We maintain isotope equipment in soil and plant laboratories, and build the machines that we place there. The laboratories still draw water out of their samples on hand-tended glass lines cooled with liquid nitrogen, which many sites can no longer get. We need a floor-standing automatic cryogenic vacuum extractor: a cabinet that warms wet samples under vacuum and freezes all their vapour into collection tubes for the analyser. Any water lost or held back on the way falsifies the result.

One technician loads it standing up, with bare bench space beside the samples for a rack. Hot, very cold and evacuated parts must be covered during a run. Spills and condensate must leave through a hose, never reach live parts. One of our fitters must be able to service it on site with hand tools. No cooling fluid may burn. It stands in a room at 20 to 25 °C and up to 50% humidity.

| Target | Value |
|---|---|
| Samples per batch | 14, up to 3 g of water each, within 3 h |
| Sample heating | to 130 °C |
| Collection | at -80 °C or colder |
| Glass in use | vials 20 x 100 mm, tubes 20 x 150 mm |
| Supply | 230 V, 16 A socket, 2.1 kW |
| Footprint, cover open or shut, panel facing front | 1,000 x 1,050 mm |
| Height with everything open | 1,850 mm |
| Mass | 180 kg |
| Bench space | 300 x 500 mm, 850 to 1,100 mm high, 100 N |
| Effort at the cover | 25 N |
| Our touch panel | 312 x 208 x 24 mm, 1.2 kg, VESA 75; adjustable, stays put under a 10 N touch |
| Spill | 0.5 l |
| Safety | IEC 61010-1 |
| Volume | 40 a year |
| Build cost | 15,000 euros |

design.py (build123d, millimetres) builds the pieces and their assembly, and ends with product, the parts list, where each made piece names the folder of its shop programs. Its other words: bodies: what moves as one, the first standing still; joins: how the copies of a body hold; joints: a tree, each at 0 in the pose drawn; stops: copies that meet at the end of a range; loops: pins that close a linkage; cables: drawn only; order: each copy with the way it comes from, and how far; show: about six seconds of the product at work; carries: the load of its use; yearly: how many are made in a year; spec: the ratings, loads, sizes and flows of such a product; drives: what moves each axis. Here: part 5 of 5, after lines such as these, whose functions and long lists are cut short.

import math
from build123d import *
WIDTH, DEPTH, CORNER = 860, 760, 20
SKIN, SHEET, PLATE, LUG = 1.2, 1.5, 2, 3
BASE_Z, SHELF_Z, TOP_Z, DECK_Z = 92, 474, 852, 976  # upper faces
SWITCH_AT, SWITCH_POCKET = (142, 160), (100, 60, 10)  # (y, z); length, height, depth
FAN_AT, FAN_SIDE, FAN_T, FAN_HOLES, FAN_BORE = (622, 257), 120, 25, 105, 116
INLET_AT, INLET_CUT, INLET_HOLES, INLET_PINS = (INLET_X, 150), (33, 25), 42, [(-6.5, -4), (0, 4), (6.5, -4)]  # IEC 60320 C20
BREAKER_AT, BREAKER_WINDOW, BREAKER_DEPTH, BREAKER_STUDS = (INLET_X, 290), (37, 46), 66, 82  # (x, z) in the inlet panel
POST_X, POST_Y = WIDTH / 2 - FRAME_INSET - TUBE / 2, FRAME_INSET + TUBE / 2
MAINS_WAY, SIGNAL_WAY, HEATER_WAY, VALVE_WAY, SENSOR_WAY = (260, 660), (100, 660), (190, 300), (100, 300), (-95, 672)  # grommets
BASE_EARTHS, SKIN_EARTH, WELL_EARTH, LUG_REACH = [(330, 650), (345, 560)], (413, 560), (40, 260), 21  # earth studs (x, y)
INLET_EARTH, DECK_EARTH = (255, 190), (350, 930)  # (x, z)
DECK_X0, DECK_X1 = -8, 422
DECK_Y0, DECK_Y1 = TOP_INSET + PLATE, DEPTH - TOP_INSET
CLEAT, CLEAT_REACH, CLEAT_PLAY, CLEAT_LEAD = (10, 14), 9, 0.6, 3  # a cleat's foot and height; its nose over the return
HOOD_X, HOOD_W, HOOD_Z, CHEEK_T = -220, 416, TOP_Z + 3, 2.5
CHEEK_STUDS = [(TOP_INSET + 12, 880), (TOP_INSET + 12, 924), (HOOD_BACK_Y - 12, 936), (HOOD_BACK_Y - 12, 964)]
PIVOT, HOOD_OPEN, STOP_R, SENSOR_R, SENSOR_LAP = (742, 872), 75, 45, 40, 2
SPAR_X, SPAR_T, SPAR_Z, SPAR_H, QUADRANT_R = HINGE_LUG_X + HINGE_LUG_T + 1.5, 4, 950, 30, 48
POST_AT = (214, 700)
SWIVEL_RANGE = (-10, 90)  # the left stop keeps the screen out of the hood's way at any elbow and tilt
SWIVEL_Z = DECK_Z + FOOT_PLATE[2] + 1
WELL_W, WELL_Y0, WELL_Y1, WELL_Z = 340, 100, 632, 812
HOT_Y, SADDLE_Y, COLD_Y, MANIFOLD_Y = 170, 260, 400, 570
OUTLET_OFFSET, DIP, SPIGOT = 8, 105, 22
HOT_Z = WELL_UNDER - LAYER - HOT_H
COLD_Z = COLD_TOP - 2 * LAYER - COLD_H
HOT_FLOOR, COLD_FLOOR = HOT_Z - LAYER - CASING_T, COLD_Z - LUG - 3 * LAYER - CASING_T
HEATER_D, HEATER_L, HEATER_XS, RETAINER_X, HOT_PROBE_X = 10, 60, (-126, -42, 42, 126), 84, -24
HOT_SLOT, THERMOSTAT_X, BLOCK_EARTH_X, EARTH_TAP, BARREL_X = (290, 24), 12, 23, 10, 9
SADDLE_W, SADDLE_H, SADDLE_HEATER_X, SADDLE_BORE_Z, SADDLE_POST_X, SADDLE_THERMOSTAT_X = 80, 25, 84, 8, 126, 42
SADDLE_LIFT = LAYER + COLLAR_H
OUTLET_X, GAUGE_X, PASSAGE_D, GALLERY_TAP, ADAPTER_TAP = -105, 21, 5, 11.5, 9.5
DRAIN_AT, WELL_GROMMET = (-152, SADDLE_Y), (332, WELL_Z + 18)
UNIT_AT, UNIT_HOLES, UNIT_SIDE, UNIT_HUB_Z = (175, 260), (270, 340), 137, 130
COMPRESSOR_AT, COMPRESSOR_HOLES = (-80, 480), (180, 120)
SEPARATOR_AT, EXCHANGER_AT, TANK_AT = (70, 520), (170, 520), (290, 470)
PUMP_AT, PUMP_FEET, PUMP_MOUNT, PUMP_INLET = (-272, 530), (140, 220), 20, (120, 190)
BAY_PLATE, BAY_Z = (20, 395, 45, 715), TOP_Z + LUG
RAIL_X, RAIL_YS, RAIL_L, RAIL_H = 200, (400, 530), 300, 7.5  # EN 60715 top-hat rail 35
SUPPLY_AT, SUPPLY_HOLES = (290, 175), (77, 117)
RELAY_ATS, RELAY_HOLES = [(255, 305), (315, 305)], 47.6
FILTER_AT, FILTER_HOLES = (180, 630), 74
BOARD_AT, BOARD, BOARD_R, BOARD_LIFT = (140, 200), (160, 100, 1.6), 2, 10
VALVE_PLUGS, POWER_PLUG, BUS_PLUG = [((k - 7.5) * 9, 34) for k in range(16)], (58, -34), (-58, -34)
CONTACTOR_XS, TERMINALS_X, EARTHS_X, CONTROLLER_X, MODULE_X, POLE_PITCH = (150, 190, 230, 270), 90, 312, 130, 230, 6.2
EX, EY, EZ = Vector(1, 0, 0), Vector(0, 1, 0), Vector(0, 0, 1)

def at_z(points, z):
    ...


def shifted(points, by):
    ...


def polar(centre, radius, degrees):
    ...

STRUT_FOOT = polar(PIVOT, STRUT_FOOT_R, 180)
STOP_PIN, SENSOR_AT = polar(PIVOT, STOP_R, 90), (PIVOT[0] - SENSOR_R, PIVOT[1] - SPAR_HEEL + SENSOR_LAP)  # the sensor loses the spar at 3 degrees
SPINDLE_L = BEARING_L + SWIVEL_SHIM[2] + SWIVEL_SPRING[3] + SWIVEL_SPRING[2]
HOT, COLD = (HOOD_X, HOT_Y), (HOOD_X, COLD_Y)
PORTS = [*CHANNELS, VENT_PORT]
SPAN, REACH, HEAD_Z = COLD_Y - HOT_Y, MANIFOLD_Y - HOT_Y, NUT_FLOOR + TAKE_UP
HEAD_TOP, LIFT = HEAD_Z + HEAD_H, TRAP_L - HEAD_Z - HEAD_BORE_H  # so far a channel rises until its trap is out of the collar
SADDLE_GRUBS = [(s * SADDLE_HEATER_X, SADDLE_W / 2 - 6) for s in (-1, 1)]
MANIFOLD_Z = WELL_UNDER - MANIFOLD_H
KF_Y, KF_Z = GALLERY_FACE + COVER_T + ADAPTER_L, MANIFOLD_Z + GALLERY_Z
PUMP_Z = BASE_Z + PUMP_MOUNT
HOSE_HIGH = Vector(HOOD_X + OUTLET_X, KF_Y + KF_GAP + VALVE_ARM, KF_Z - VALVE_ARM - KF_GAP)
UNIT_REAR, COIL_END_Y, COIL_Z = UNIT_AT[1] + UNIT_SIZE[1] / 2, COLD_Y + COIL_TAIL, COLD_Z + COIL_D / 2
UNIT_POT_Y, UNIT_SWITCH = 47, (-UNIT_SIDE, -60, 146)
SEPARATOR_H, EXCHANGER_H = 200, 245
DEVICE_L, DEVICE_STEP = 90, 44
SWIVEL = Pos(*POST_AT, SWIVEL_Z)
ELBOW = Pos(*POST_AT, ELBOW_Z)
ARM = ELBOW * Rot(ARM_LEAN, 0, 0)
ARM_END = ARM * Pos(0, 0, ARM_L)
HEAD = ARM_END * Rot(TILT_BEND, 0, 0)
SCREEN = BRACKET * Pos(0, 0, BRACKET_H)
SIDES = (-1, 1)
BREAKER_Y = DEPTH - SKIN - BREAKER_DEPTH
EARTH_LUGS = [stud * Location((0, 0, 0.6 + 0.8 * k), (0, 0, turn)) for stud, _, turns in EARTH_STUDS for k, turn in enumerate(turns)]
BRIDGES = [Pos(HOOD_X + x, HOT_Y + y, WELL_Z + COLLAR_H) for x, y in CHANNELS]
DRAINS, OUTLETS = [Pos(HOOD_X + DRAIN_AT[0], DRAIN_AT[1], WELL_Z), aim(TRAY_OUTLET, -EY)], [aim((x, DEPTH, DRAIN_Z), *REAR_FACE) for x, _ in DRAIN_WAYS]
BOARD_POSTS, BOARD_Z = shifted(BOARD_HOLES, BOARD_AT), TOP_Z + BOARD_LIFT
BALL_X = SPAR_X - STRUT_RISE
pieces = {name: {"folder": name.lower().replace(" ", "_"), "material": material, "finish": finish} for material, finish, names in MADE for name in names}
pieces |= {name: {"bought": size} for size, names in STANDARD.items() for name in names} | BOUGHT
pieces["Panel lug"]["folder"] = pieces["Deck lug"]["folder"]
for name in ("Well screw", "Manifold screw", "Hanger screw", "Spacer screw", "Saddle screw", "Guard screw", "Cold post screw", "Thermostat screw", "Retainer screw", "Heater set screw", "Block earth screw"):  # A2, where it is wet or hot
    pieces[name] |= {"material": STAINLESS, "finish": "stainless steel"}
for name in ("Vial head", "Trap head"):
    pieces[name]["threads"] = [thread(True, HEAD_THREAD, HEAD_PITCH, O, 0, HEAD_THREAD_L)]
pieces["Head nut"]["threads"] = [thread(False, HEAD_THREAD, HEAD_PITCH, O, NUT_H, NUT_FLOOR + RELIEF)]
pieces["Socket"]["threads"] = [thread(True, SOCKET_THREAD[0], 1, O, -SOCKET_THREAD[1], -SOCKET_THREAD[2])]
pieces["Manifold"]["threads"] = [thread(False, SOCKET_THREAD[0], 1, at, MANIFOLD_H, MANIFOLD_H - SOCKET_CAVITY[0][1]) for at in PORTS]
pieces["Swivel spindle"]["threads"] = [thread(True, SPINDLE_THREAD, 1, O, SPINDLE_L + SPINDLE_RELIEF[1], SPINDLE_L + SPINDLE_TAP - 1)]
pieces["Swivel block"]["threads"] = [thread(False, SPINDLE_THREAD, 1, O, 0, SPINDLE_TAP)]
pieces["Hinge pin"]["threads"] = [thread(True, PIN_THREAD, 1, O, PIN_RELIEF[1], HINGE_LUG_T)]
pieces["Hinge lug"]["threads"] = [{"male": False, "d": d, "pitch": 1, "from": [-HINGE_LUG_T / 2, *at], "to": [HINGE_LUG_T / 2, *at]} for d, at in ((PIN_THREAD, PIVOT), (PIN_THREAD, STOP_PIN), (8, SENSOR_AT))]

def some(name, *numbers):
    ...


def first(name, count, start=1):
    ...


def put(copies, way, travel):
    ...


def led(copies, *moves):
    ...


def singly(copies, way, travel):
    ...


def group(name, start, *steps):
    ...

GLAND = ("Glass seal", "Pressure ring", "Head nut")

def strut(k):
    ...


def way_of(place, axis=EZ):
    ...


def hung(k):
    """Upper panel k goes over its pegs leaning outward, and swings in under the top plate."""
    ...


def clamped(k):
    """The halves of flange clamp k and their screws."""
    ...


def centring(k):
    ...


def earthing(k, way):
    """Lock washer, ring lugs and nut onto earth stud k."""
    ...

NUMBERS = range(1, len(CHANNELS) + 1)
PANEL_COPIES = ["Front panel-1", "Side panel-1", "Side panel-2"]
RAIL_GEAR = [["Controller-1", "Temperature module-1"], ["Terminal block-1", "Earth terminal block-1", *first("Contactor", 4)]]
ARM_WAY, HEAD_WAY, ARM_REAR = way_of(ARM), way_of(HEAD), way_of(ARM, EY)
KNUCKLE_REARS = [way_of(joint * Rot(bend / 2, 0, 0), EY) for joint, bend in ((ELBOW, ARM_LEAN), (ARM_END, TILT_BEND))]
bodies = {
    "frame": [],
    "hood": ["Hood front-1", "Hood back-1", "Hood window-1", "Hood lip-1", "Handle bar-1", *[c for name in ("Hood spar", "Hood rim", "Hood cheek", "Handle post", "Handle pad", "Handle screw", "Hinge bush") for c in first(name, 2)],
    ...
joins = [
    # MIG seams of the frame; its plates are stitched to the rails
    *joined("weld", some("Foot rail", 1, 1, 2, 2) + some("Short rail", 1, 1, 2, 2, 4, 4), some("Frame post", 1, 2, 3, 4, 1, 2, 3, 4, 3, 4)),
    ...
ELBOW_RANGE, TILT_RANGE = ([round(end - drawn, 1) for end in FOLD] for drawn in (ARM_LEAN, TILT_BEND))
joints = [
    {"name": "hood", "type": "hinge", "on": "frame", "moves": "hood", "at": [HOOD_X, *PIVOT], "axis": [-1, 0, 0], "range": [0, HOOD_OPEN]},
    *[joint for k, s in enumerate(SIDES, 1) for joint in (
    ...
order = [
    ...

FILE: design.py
    # the hot unit and the manifold
    group("hot unit", "Hot block-1", put(first("Cartridge heater", 4), -EZ, 70), put(first("Heater retainer", 2), -EZ, 20), put(first("Retainer screw", 2), -EZ, 20), put(["Thermostat-1", "Temperature probe-1"], -EZ, 40),
          put(first("Thermostat screw", 2), -EZ, 30), *singly([f"Block {name}-1" for name in ("lock washer", "earth lug", "spring washer", "earth screw")], -EZ, 30),
          *singly(first("Hot insulation ring", 3), EZ, 90), put("Hot insulation floor-1", -EZ, 40), put(first("Ceramic spacer", 4), -EZ, 40), put("Hot insulation lid-1", EZ, 20),
          put("Hot casing-1", -EZ, 140), put(first("Spacer screw", 4), -EZ, 45), put(first("Hot hanger", 4), EZ, 140), put(first("Hanger screw", 4), -EZ, 20)),
    led("@hot unit", EZ * -3, EX * -450), put(first("Hanger screw", 4, 9), EZ, 60),
    put(first("Guard spacer", 2), EZ, 20), group("guard", "Saddle guard-1", put("Guard back-1", EY, 15)), put("@guard", EZ, 70), put(first("Guard screw", 2), EZ, 30),
    group("gallery cover", "Gallery cover-1", put("Gallery seal-1", -EY, 10)),
    group("manifold", "Manifold-1", put([copy for name in ("Solenoid valve", "Valve seal", "Valve nose seal") for copy in first(name, len(PORTS))], -EZ, 30), put("@gallery cover", EY, 10), put(first("Gallery screw", 8), EY, 30)),
    led("@manifold", EZ * -3, EX * 35, EY * 260), put(first("Manifold screw", 4), EZ, 60), put(first("Socket seal", len(PORTS)) + first("Floor seal", len(PORTS)), EZ, 60), put(first("Socket", len(PORTS)), EZ, 60), put("Vent filter-1", EZ, 70),
    # the vacuum line
    group("pump", "Vacuum pump-1", put("Mist filter-1", EZ, 60), put(first("Pump mount", 4), -EZ, 20), put(first("Pump screw", 4), EZ, 200)),
    led("@pump", EZ * 15, EY * 450), put(first("Mount nut", 4), -EZ, 60), put(first("Flange adapter", 2), EY, 160),
    put(centring(1) + centring(2), EY, 140), put(["Main valve-1", "Vacuum gauge-1"], EY, 160), *clamped(1), *clamped(2),
    led(centring(3), EZ * 6, EY * 140), led("Guard trap-1", EZ * 6, EY * 160), *clamped(3),
    led(centring(4), EZ * 6, EY * 140), led(centring(5), EZ * -6, EY * 140), put("Vacuum hose-1", EY, 160), *clamped(4), *clamped(5), {"put": ["Drain hose-1", "Tray hose-1"], "in_place": "threaded"},
    # the electrical plate
    group("electrics", "Electrical plate-1", put(first("Board standoff", 6) + first("Bay nut", 10), -EZ, 15), put(first("Bay grommet", 4), EZ, 15), put([*first("Mounting rail", 2), "Solid state relay-1", "Saddle relay-1", "Line filter-1", "Power supply-1", "Valve board-1"], EZ, 20),
          put(first("Bay screw", 10), EZ, 50), put(first("Small screw", 4), -EZ, 15), put(first("Small screw", 6, 5), EZ, 40), put(RAIL_GEAR[0] + RAIL_GEAR[1], EZ, 40)),
    put("@electrics", EZ, 60), put(first("Stud nut", 4), EZ, 90),
    # waist, panels, lower skin and plinth
    put("Band-2", -EY, 800), led(first("Peg screw", 2), EZ * 20, EY * -60), *[led(first("Peg screw", 2, 3 + 2 * k), EZ * 20, EX * 60 * s) for k, s in enumerate(SIDES)], put(first("Peg nut", 6), -EZ, 60),
    group("drain strip", "Drain strip-1", put(first("Drain fitting", 2), EY, 35), put(first("Drain nut", 2), -EY, 40)), put("@drain strip", EY, 50), put(first("Waist screw", 2), -EZ, 60),
    *[step for k, copy in enumerate(PANEL_COPIES) for step in (group(f"panel {k + 1}", copy, put(first("Panel nut", 2, 2 * k + 1), -EZ, 15), *([] if k else [put(first("Duct seal", 2), EY, 50)])), hung(k))],
    put(first("Panel lock washer", 6), EZ, 90), put(first("Panel screw", 6), EZ, 90), put("Rear panel-1", EY, 30), put(first("Rear panel lock washer", 4), EY, 15), put(first("Rear panel screw", 4), EY, 15),
    group("lower skin", "Lower skin-1", put("Switch pocket-1", -EX, 40), put(first("Skin nut", 6), EZ, 15), put(first("Cover nut", 4), -EY, 15), put("Earth stud-4", -EZ, 20), *earthing(4, EZ),
          put("Fan guard-1", EX, 15), put(["Bay fan-1", "Bay fan rotor-1"], -EX, 50), put(first("Fan screw", 4), EX, 45), put(first("Fan nut", 4), -EX, 20), put(["Main switch-1", "Switch rocker-1"], EX, 45)),
    put("@lower skin", -EY, 820), put("Band-1", -EY, 800), put("Band strip-1", EY, 50), put(first("Plinth screw", 8), -EZ, 100),
    group("inlet panel", "Inlet panel-1", put("Earth stud-2", EY, 20), *earthing(2, -EY), put("Mains inlet-1", EY, 35), put(first("Inlet screw", 2), EY, 15), put(first("Inlet nut", 2), -EY, 30),
          put(first("Breaker stud", 2), EY, 15), group("breaker", "Breaker bracket-1", put("Circuit breaker-1", EY, 70)), put("@breaker", -EY, 40), put(first("Breaker nut", 2), -EY, 70)),
    led("@inlet panel", EZ * 12, EY * 100), put(first("Inlet panel nut", 4), EZ, 20), put("Rear cover-1", EY, 40), put(first("Cover lock washer", 4), EY, 15), put(first("Cover screw", 4), EY, 15),
    # the deck with the screen on its post
    group("arm", "Screen arm-1", put("Tongue-1", -ARM_WAY, 30), put("Tongue-2", ARM_WAY, 30), put("Cable bush-2", -ARM_WAY, 45), put("Cable bush-3", ARM_WAY, 45), put(first("Plug screw", 4, 5), ARM_REAR, 15)),
    group("screen", "Tilt fork-1", put("Cable bush-4", HEAD_WAY, 25), put("Screen bracket-1", HEAD_WAY, 15), put(first("Bracket screw", 2), HEAD_WAY, 25), put(["Touch panel-1", "Touch panel glass-1"], HEAD_WAY, 15), put(first("Vesa screw", 4), -HEAD_WAY, 60)),
    group("fascia", "Fascia-1", put([*first("Fascia stud", 4), "Air filter-1"], EY, 20)),
    group("deck", "Deck-1", put("Deck pan-1", -EZ, 140), put("Filter grille-1", EY, 20), put("Mat-1", EZ, 10), put("@fascia", -EY, 20), put(first("Fascia nut", 4), EY, 20), put("Earth stud-6", EY, 20), *earthing(6, -EY),
          group("foot plate", "Foot plate-1", put("Swivel bush-1", EZ, 20), put("Swivel bush-2", -EZ, 20)), put("@foot plate", EZ, 40), put("Post backing-1", -EZ, 140), put(first("Foot plate screw", 4), -EZ, 150),
          group("swivel", "Swivel block-1", put("Swivel stop-1", -EZ, 20)), put("@swivel", EZ, 15), *singly(["Swivel shim-1", *first("Swivel spring", 2)], -EZ, 140), put("Swivel spindle-1", -EZ, 160), put("Screen post-1", EZ, 30), put("Elbow fork-1", EZ, 30), put("Cable bush-1", EZ, 45), put(first("Plug screw", 4), EY, 70),
          put("@arm", ARM_WAY, 30), put(first("Friction washer", 2), KNUCKLE_REARS[0], 30), put("@screen", HEAD_WAY, 30), put(first("Friction washer", 2, 3), KNUCKLE_REARS[1], 30),
          *[put(some(name, 1 + k, 3 + k), EX * s, 25) for name in ("Thrust washer", "Disc spring", "Friction cap", "Pivot screw") for k, s in enumerate(SIDES)],
          put(first("Pivot set screw", 4), ARM_REAR, 15)),
    led("@deck", EX * (CLEAT_REACH + 2), EZ * 110), put(first("Deck screw", 3), EZ, 140), put(first("Deck screw", 2, 4), EY, 20),
    # the channels
    *[step for k in NUMBERS for step in (
        group(f"channel {k}", f"Transfer line-{k}", put([f"Vial head-{k}", f"Trap head-{k}"], -EZ, 145), put(f"Suction line-{k}", EZ, 70), put(f"Channel handle-{k}", EZ, 20),
              *[put(first(name, 2, 2 * k - 1), -EZ, 125) for name in GLAND], put([f"Sample vial-{k}", f"Collection tube-{k}"], -EZ, 130)),
        put(f"@channel {k}", EZ, 180))],
    # the hood
    put(["Hood seal-1", *first("Hood buffer", 2)], EZ, 20), put("Hood sensor-1", -EX, 20), put("Sensor nut-1", -EX, 35),
    *[group(f"cheek {k + 1}", f"Hood cheek-{k + 1}", put(first("Cheek stud", 4, 4 * k + 1), EX * s, 15)) for k, s in enumerate(SIDES)],
    group("hood", "Hood front-1", put(first("Hood spar", 2), EY, 30), put("Hood back-1", EY, 30), put(first("Hood rim", 2), EZ, 60), put("Hood lip-1", -EX, 420), put(first("Handle post", 2), -EY, 15), put("Handle bar-1", -EY, 15),
          put(first("Handle pad", 2), EY, 20), put(first("Handle screw", 2), EY, 60), *[put(f"Hinge bush-{k + 1}", EX * -s, 15) for k, s in enumerate(SIDES)], put("@cheek 2", EX, 15), *[put(first("Cheek nut", 2, k), -EX, 60) for k in (5, 7)]),
    put("@hood", EZ, 80),
    *[step for k, s in enumerate(SIDES) for step in (led(first("Hinge pin", 2, 2 * k + 1), EX * -40 * s, EZ * 200), led(strut(k + 1), EX * -60 * s, EZ * 220))],
    put(first("Gas spring nut", 2), -EX, 60), led("Gas spring nut-3", EX * 8, EZ * -40, EX * -60, EZ * 200), led("Gas spring nut-4", EX * 8, EY * -80, EX * -60, EZ * 200),
    put("Hood window-1", -EX, 420), put("@cheek 1", -EX, 15),
    # the hood is opened for these four nuts
    *[led(f"Cheek nut-{k}", EX * 45, EY * 40, EZ * (890 - z), EY * (320 - y), EZ * (TOP_Z + 5.6 - 890), EY * 280, EX * 28, EY * 180) for k, (y, z) in enumerate(CHEEK_STUDS[:2], 1)],
    *[led(f"Cheek nut-{k}", EX * 73, EY * -40, EZ * (TOP_Z + 5.6 - z), EY * 120) for k, (y, z) in enumerate(CHEEK_STUDS[2:], 3)],
]

# Electrics
# 230 V, 10.4 A at most: 16 A inlet and 16 A breaker in the inlet panel, main switch, line filter, terminal block; from there the power supply, 1 A, and four contactors.
#   The terminal block's first five poles are live, the other five neutral.
#   Contactor 1 feeds the solid state relay of the four block heaters, 3.5 A. The block's thermostat lies in its coil lead. No mains lead enters the well.
#   Contactors 2 to 4 feed the pump, 2 A, the condensing unit with its fan, 2.5 A, and the low stage compressor, 1.4 A. A pressure switch lies in each compressor's coil lead.
#   The low stage starts once the exchanger's Pt100 reads -25 C. Neither refrigerant burns. The heaters are held off while the cold block is warmer than -80 C.
#   The earth runs from the inlet to a stud on its panel, on to the base, and to the earth terminal block. Of its twelve clamps, base, deck, well and hot block take four,
#   and the earth cores of filter, supply, pump and both compressors five. The lower skin has a lead from the base; toothed washers bond the upper panels and the rear cover.
# 24 V 6.5 A from the power supply: controller, 0.3 A, with temperature module, touch panel, 0.6 A, and gauge; valve board, 1.9 A; coils and fan, 0.6 A;
#   two saddle heaters, 2.5 A, through the saddle's thermostat and their own relay.
#   Controller outputs: four contactor coils, two relays, bay fan. Inputs: hood sensor, gauge; four Pt100 at the module.
#   The valve board, on RS-485, drives fifteen cartridge valves, 0.1 A each, and the main valve, 0.33 A. The main switch cuts everything.
# The looms are tied to the frame every 150 mm; the ties are left out
MAINS, FLEX, LEAD, WIRE = 8, 6.5, 3.5, 2.5  # diameters
TERMINAL_Z, LOW_RUN, PROBE_RUN, TRUNK_X = BAY_Z + DEVICE_STEP + 1, SHELF_Z - 70, COLD_FLOOR - 12, 8
HOT_LANE, VALVE_LANE = (SADDLE_Y - 8, HOT_FLOOR - 40), (MANIFOLD_Y, MANIFOLD_Z - 60)  # (y, z) of the looms that run along x


def laid(d, corners):
    """Points and directions of a cable that runs straight between round corners."""
    line = [Vector(corner) for corner in corners]
    ways = [(b - a).normalized() for a, b in zip(line, line[1:])]
    marks = [(line[0], ways[0])]
    for corner, a, b in zip(line[1:], ways, ways[1:]):
        reach = 3.8 * d * math.tan(math.radians(a.get_angle(b)) / 2)
        marks += [(corner - a * reach, a), (corner + b * reach, b)]
    return [["frame", [round(v, 2) for v in at], [round(v, 4) for v in way]] for at, way in [*marks, (line[-1], ways[-1])]]


def cable(d, finish, *corners):
    return {"d": d, "finish": finish, "through": laid(d, corners)}


def level(point, z):
    return (point[0], point[1], z)


def hop(a, b, z):
    """Up from a, across at z, and down to b."""
    return [a, level(a, z), level(b, z), b]


def terminal(x, rail, row, pole=0):
    return (x + pole, RAIL_YS[rail] + row * (DEVICE_L / 2 - 10), TERMINAL_Z)


def controller(row, pole):
    return terminal(CONTROLLER_X, 0, row, (pole - 6.5) * 9)


def module(row, pole):
    return terminal(MODULE_X, 0, row, (pole - 2.5) * 9)


def contactor(k, row, pole):
    return terminal(CONTACTOR_XS[k], 1, row, (pole - 1.5) * 9)


def junction(row, pole):
    return terminal(TERMINALS_X, 1, row, (pole - 4.5) * POLE_PITCH)


def earth_pole(row, pole):
    return terminal(EARTHS_X, 1, row, (pole - 2.5) * POLE_PITCH)


def relay(k, side, end):
    return (RELAY_ATS[k][0] + side * 14, RELAY_ATS[k][1] + end * 23, BAY_Z + 25)


def supply(pole):
    return (SUPPLY_AT[0] + (pole - 3) * 10, SUPPLY_AT[1] + 73, BAY_Z + 16)


def board(plug):
    return (BOARD_AT[0] + plug[0], BOARD_AT[1] + plug[1], BOARD_Z + BOARD[2])


def seat(way, k, count, radius):
    """The place of one of count cables that pass a grommet in a ring."""
    return polar(way, radius, 360 * k / count)


def rising(start, run_z, way, end, top_z):
    """From start up or down to run_z, across to a grommet, up through it and down onto a terminal."""
    turn = [level(start[-1], run_z)] if start[-1][2] != run_z else []
    return [*start, *turn, *hop(level(way, run_z), end, top_z)]


def earth_lead(k, straight):
    """Out of a ring terminal's barrel."""
    return [tuple((EARTH_LUGS[k] * Pos(x, 0, 3)).position) for x in (LUG_REACH - 8, LUG_REACH + straight)]


def valve_lead(k):
    """The sixteen leads lie four by four in their loom."""
    a, b, c = ((n - 1.5) * 3.2 for n in (k % 4, k // 4, (k + k // 4) % 4))
    y, z = VALVE_LANE[0] + b, VALVE_LANE[1] + c
    if k < len(PORTS):
        port = (HOOD_X + sorted(PORTS)[k][0], MANIFOLD_Y + sorted(PORTS)[k][1])
        start = [level(port, MANIFOLD_Z - 44), level(port, z), (port[0] + 22, y, z), (TRUNK_X + a, y, z)]
    else:
        coil = (HOSE_HIGH.X + 19, HOSE_HIGH.Y + 42)
        start = [level(coil, KF_Z), (TRUNK_X + a, coil[1], KF_Z), (TRUNK_X + a, coil[1], z)]
    return cable(WIRE, "black plastic", *start, (TRUNK_X + a, VALVE_WAY[1] + b, z), *hop((VALVE_WAY[0] + a, VALVE_WAY[1] + b, z), board(VALVE_PLUGS[k]), TERMINAL_Z + 5 + c))


def hot_lead(x, z, k, way, end):
    """From under the hot block, between the two casings and up beside the condensing unit."""
    y, low, high = HOT_LANE[0] + 4 * (k % 2), HOT_LANE[1] - 4 * k, TOP_Z - 100 + 4 * k
    return [(x, HOT_Y, z), (x, HOT_Y, low), (x, y, low), (TRUNK_X + 4 * (k // 2) - 8, y, low), (TRUNK_X + 4 * (k // 2) - 8, y, high), *hop(level(way, high), end, TERMINAL_Z + 28 + 2 * k)]


def saddle_lead(x, reach, k, way, end):
    y, z = polar(WELL_GROMMET, 3.3, 90 * k)
    start = (HOOD_X + x, SADDLE_Y + SADDLE_W / 2 + reach, WELL_Z + SADDLE_LIFT + SADDLE_BORE_Z)
    return [start, (start[0], y + 4, start[2]), (HOOD_X + WELL_W / 2 - 25, y, z), (-3, y, z), (-3, y, TOP_Z - 60 - 4 * k), *hop(level(way, TOP_Z - 60 - 4 * k), end, TERMINAL_Z + 44 + 4 * k)]


INLET_TABS, SWITCH_REAR = DEPTH - 24, WIDTH / 2 - SWITCH_POCKET[2] - 22
_, EARTH_TAB, LIVE_TAB = shifted(INLET_PINS, INLET_AT)
BREAKER_POLES = [(LIVE_TAB[0], BREAKER_Y + 30, BREAKER_AT[1] + s * DEVICE_L / 2) for s in SIDES]
MAINS_SEATS, SIGNAL_SEATS, HEATER_SEATS = ([seat(way, k, count, radius) for k in range(count)] for way, count, radius in ((MAINS_WAY, 5, 9), (SIGNAL_WAY, 5, 6), (HEATER_WAY, 14, 11)))
SERVICE_LOOP = [controller(1, 13), (DECK_X1 - 52, RAIL_YS[1] - 65), (DECK_X1 - 52, POST_AT[1]), POST_AT]  # lets the deck be lifted
EARTH_LOOP = [(60, DECK_Y1 - SHEET - 3.6), (60, 722), (earth_pole(1, 2)[0], 722), earth_pole(1, 2)]  # and so does its earth lead
SCREEN_CABLE = laid(LEAD, [SERVICE_LOOP[0], *[level(at, DECK_Z - z) for at, z in zip(SERVICE_LOOP, (36, 36, 58, 58))], level(POST_AT, SWIVEL_Z - SPINDLE_L)]) + [
    [body, [round(v, 2) for v in (place * Pos(0, 0, z)).position], list(way_of(place))]
    for body, place, z in (("post", SWIVEL, 20), ("post", ELBOW, -16), ("arm", ARM, 16), ("arm", ARM_END, -16), ("screen", HEAD, 16), ("screen", SCREEN, 6))]
BLACK_SHEATH, GREY_SHEATH, SLEEVE, EARTH = "black rubber", "grey plastic", "white plastic", "#7fae2c plastic"
cables = [
    # mains
    cable(MAINS, BLACK_SHEATH, (LIVE_TAB[0], INLET_TABS, LIVE_TAB[1]), *[(LIVE_TAB[0], 660, z) for z in (LIVE_TAB[1], 210)], level(BREAKER_POLES[0], 210), BREAKER_POLES[0]),
    cable(MAINS, BLACK_SHEATH, BREAKER_POLES[1], level(BREAKER_POLES[1], 372), (350, 650, 372), *at_z([(350, 650), (POST_X - 15, 540), (POST_X - 15, SWITCH_AT[0] - 15), (SWITCH_REAR, SWITCH_AT[0] - 15)], LIVE_TAB[1])),
    cable(MAINS, BLACK_SHEATH, (SWITCH_REAR, SWITCH_AT[0] + 15, SWITCH_AT[1] + 8), *rising([(POST_X - 20, SWITCH_AT[0] + 15, SWITCH_AT[1] + 8)], LOW_RUN - 12, MAINS_SEATS[0], (FILTER_AT[0] + 15, FILTER_AT[1] - 20, BAY_Z + 36), TERMINAL_Z + 52)),
    cable(LEAD, EARTH, *earth_lead(2, EARTH_TAB[0] - LUG_REACH - INLET_EARTH[0]), *[(EARTH_TAB[0], INLET_TABS - 20, z) for z in (INLET_EARTH[1], EARTH_TAB[1])], (EARTH_TAB[0], INLET_TABS, EARTH_TAB[1])),
    cable(LEAD, EARTH, *rising(earth_lead(1, 18), LOW_RUN + 15, MAINS_SEATS[1], earth_pole(1, 0), TERMINAL_Z + 60)),
    cable(LEAD, EARTH, *earth_lead(0, BASE_EARTHS[0][0] - LUG_REACH - INLET_EARTH[0]), *earth_lead(3, 60)[::-1]),
    cable(LEAD, EARTH, *earth_lead(4, 40), *earth_lead(5, 40)[::-1]),
    cable(LEAD, EARTH, *rising([*earth_lead(6, 18), level(earth_lead(6, 18)[1], TOP_Z - 125), (TRUNK_X + 12, WELL_EARTH[1], TOP_Z - 125)], TOP_Z - 125, HEATER_SEATS[12], earth_pole(-1, 0), TERMINAL_Z + 52)),
    cable(LEAD, EARTH, earth_lead(7, 0)[0], *[level(at, DECK_EARTH[1]) for at in EARTH_LOOP], EARTH_LOOP[-1]),
    cable(LEAD, EARTH, *hot_lead(HOOD_X + BLOCK_EARTH_X + BARREL_X, HOT_Z - 8.6, 6, HEATER_SEATS[13], earth_pole(-1, 2))),  # in glass sleeving
    cable(FLEX, BLACK_SHEATH, *hop((FILTER_AT[0] - 15, FILTER_AT[1] + 20, BAY_Z + 36), junction(1, 1), TERMINAL_Z + 32)),
    *[cable(LEAD, "brown plastic", *hop(junction(-1, 4 - k), contactor(k, -1, 0), TERMINAL_Z + 18 + 5 * k)) for k in range(4)],
    *[cable(LEAD, "light blue plastic", *hop(junction(1, 9 - k), contactor(k, -1, 1), TERMINAL_Z + 28 + 4 * k)) for k in range(4)],
    cable(FLEX, BLACK_SHEATH, *hop(junction(-1, 0), supply(6), TERMINAL_Z + 65)),
    cable(LEAD, "brown plastic", *hop(contactor(0, 1, 0), relay(0, 1, 1), TERMINAL_Z + 50)),

    cable(FLEX, BLACK_SHEATH, *rising([(PUMP_AT[0], PUMP_AT[1] - 100, PUMP_Z + 172)], LOW_RUN, MAINS_SEATS[2], contactor(1, 1, 0), TERMINAL_Z + 42)),
    cable(FLEX, BLACK_SHEATH, (UNIT_AT[0], UNIT_AT[1] + UNIT_POT_Y + 100, SHELF_Z + 142), (UNIT_AT[0], UNIT_REAR + 60, SHELF_Z + 142), *hop(level(MAINS_SEATS[4], SHELF_Z + 142), contactor(2, 1, 0), TERMINAL_Z + 30)),
    cable(FLEX, BLACK_SHEATH, *rising([(COMPRESSOR_AT[0], COMPRESSOR_AT[1] - 88, BASE_Z + 170)], LOW_RUN - 25, MAINS_SEATS[3], contactor(3, 1, 0), TERMINAL_Z + 38)),
    # heaters, their probes and the thermostats, in glass sleeving
    *[cable(LEAD, SLEEVE, *hot_lead(HOOD_X + x, HOT_Z - 6, k, HEATER_SEATS[k], relay(0, -1, 1))) for k, x in enumerate(HEATER_XS)],
    cable(LEAD, SLEEVE, *hot_lead(HOOD_X, HOT_Z - 12, 4, HEATER_SEATS[4], contactor(0, -1, 2))),
    cable(WIRE, SLEEVE, *hot_lead(HOOD_X + HOT_PROBE_X, HOT_Z - 16, 5, HEATER_SEATS[5], module(-1, 0))),
    *[cable(LEAD, SLEEVE, *saddle_lead(x, 6, k, HEATER_SEATS[9 + k], relay(1, -1, 1))) for k, (x, _) in enumerate(SADDLE_GRUBS)],
    cable(LEAD, SLEEVE, *saddle_lead(SADDLE_THERMOSTAT_X, 12, 3, HEATER_SEATS[11], relay(1, 1, 1))),
    cable(WIRE, SLEEVE, *saddle_lead(0, 16, 2, HEATER_SEATS[8], module(-1, 4))),
    cable(WIRE, SLEEVE, level(COLD, COLD_Z - 16), level(COLD, PROBE_RUN), (HOOD_X, SADDLE_Y + 8, PROBE_RUN), *rising([(TRUNK_X, SADDLE_Y + 8, PROBE_RUN)], TOP_Z - 108, HEATER_SEATS[6], module(-1, 2), TERMINAL_Z + 20)),
    cable(WIRE, SLEEVE, *rising([level(EXCHANGER_AT, BASE_Z + EXCHANGER_H + 16)], LOW_RUN - 10, SIGNAL_SEATS[4], module(1, 4), TERMINAL_Z + 34)),
    # valves, sensors and fan
    *[valve_lead(k) for k in range(len(VALVE_PLUGS))],
    cable(LEAD, GREY_SHEATH, *rising([(UNIT_AT[0] + UNIT_SWITCH[0], UNIT_AT[1] + UNIT_SWITCH[1], SHELF_Z + UNIT_SWITCH[2] + 38)], TOP_Z - 115, HEATER_SEATS[7], contactor(2, -1, 2), TERMINAL_Z + 24)),
    cable(LEAD, GREY_SHEATH, *rising([level(SEPARATOR_AT, BASE_Z + SEPARATOR_H + 38)], LOW_RUN + 15, SIGNAL_SEATS[3], contactor(3, -1, 2), TERMINAL_Z + 45)),
    cable(LEAD, GREY_SHEATH, *rising([(WIDTH / 2 - 15, FAN_AT[0], FAN_AT[1] + FAN_SIDE / 2)], LOW_RUN - 45, SIGNAL_SEATS[0], controller(1, 6), TERMINAL_Z + 45)),
    cable(LEAD, GREY_SHEATH, (HOOD_X + GAUGE_X + 21, KF_Y + 55, KF_Z), (TRUNK_X + 30, KF_Y + 55, KF_Z), *hop(level(SIGNAL_SEATS[1], KF_Z), controller(1, 4), TERMINAL_Z + 50)),
    cable(WIRE, GREY_SHEATH, (HOOD_X + SPAR_X - 33, *SENSOR_AT), (SENSOR_WAY[0], *SENSOR_AT), *rising([level(SENSOR_WAY, SENSOR_AT[1])], KF_Z + 12, SIGNAL_SEATS[2], controller(1, 2), TERMINAL_Z + 50)),
    # controls
    cable(LEAD, "red plastic", *hop(supply(0), board(POWER_PLUG), TERMINAL_Z + 5)),
    cable(LEAD, "red plastic", *hop(supply(1), controller(-1, 0), TERMINAL_Z + 56)),
    cable(LEAD, "red plastic", *hop(supply(2), relay(1, 1, 1), TERMINAL_Z + 14)),
    cable(LEAD, GREY_SHEATH, *hop(controller(-1, 2), board(BUS_PLUG), TERMINAL_Z + 30)),
    cable(WIRE, GREY_SHEATH, *hop(controller(1, 12), module(1, 1), TERMINAL_Z + 14)),
    *[cable(WIRE, "blue plastic", *hop(controller(1, 7 + k), contactor(k, -1, 3), TERMINAL_Z + 38 + 3 * k)) for k in range(4)],
    *[cable(WIRE, "blue plastic", *hop(controller(-1, 12 + k), relay(k, -1, -1), TERMINAL_Z + 60 + 3 * k)) for k in range(2)],
    {"d": LEAD, "finish": BLACK_SHEATH, "through": SCREEN_CABLE},
]
product = {
    "name": "Automatic cryogenic vacuum water extractor",
    "yearly": 40,
    "pieces": pieces,
    "bodies": bodies,
    "joins": joins,
    "joints": joints,
    "stops": [
        {"joint": "hood", "at": 0, "between": ["Hood front-1", "Hood buffer-1"]},
        {"joint": "hood", "at": HOOD_OPEN, "between": ["Hood spar-1", "Hinge pin-2"]},
        *[{"joint": "swivel", "at": end, "between": ["Swivel stop-1", "Foot plate-1"]} for end in SWIVEL_RANGE],
        {"joint": "elbow", "at": ELBOW_RANGE[0], "between": ["Tongue-1", "Elbow fork-1"]},
        {"joint": "elbow", "at": ELBOW_RANGE[1], "between": ["Screen arm-1", "Screen post-1"]},
        {"joint": "tilt", "at": TILT_RANGE[0], "between": ["Tongue-2", "Tilt fork-1"]},
        {"joint": "tilt", "at": TILT_RANGE[1], "between": ["Screen arm-1", "Tilt fork-1"]},
    ],
    "loops": [{"between": ["frame", f"strut rod {k}"], "at": [HOOD_X + s * BALL_X, *STRUT_FOOT], "axis": [1, 0, 0]} for k, s in enumerate(SIDES, 1)],
    "drives": [
        {"joint": "condenser fan", "by": ["Condenser-1", "Condenser fan-1"], "rated": 0.07, "peak": 0.1, "speed": 7800},
        {"joint": "bay fan", "by": ["Bay fan-1", "Bay fan rotor-1"], "rated": 0.008, "peak": 0.012, "speed": 13800},
    ],
    "cables": cables,
    "order": order,
    "show": [
        {"move": {"hood": HOOD_OPEN}, "seconds": 1.2},
        {"move": {f"lift {k}": LIFT for k in NUMBERS}, "seconds": 0.9},
        {"move": {f"lift {k}": 0 for k in NUMBERS}, "seconds": 0.9},
        {"move": {"hood": 0}, "seconds": 1.2},
        {"move": {"swivel": 50, "elbow": -15, "tilt": 25}, "seconds": 1},
        {"move": {"swivel": 0, "elbow": 0, "tilt": 0, "condenser fan": 1440, "bay fan": 2160}, "seconds": 1.3},
    ],
    "carries": [{"on": ["Mat-1"], "newtons": 100}],
    "spec": {
        "grams": 137000,
        "volts": 230,
        "watts": 2100,
        "hot": dict.fromkeys(first("Cartridge heater", 4), 150) | dict.fromkeys(first("Saddle heater", 2), 100),
        "flows": [
            # a channel holds a vacuum: its 1 bar presses from outside
            {"of": "water vapour", "bar": 1, "in": list((BRIDGES[0] * Pos(0, 0, -20)).position), "out": list((BRIDGES[0] * Pos(0, REACH, 2 - SPIGOT)).position), "bore": 3.5},
            *[{"of": "water", "bar": 0, "in": list((drain * Pos(0, 0, -2)).position), "out": list((outlet * Pos(0, 0, 22)).position), "bore": 6} for drain, outlet in zip(DRAINS, OUTLETS)],
        ],
    },
}
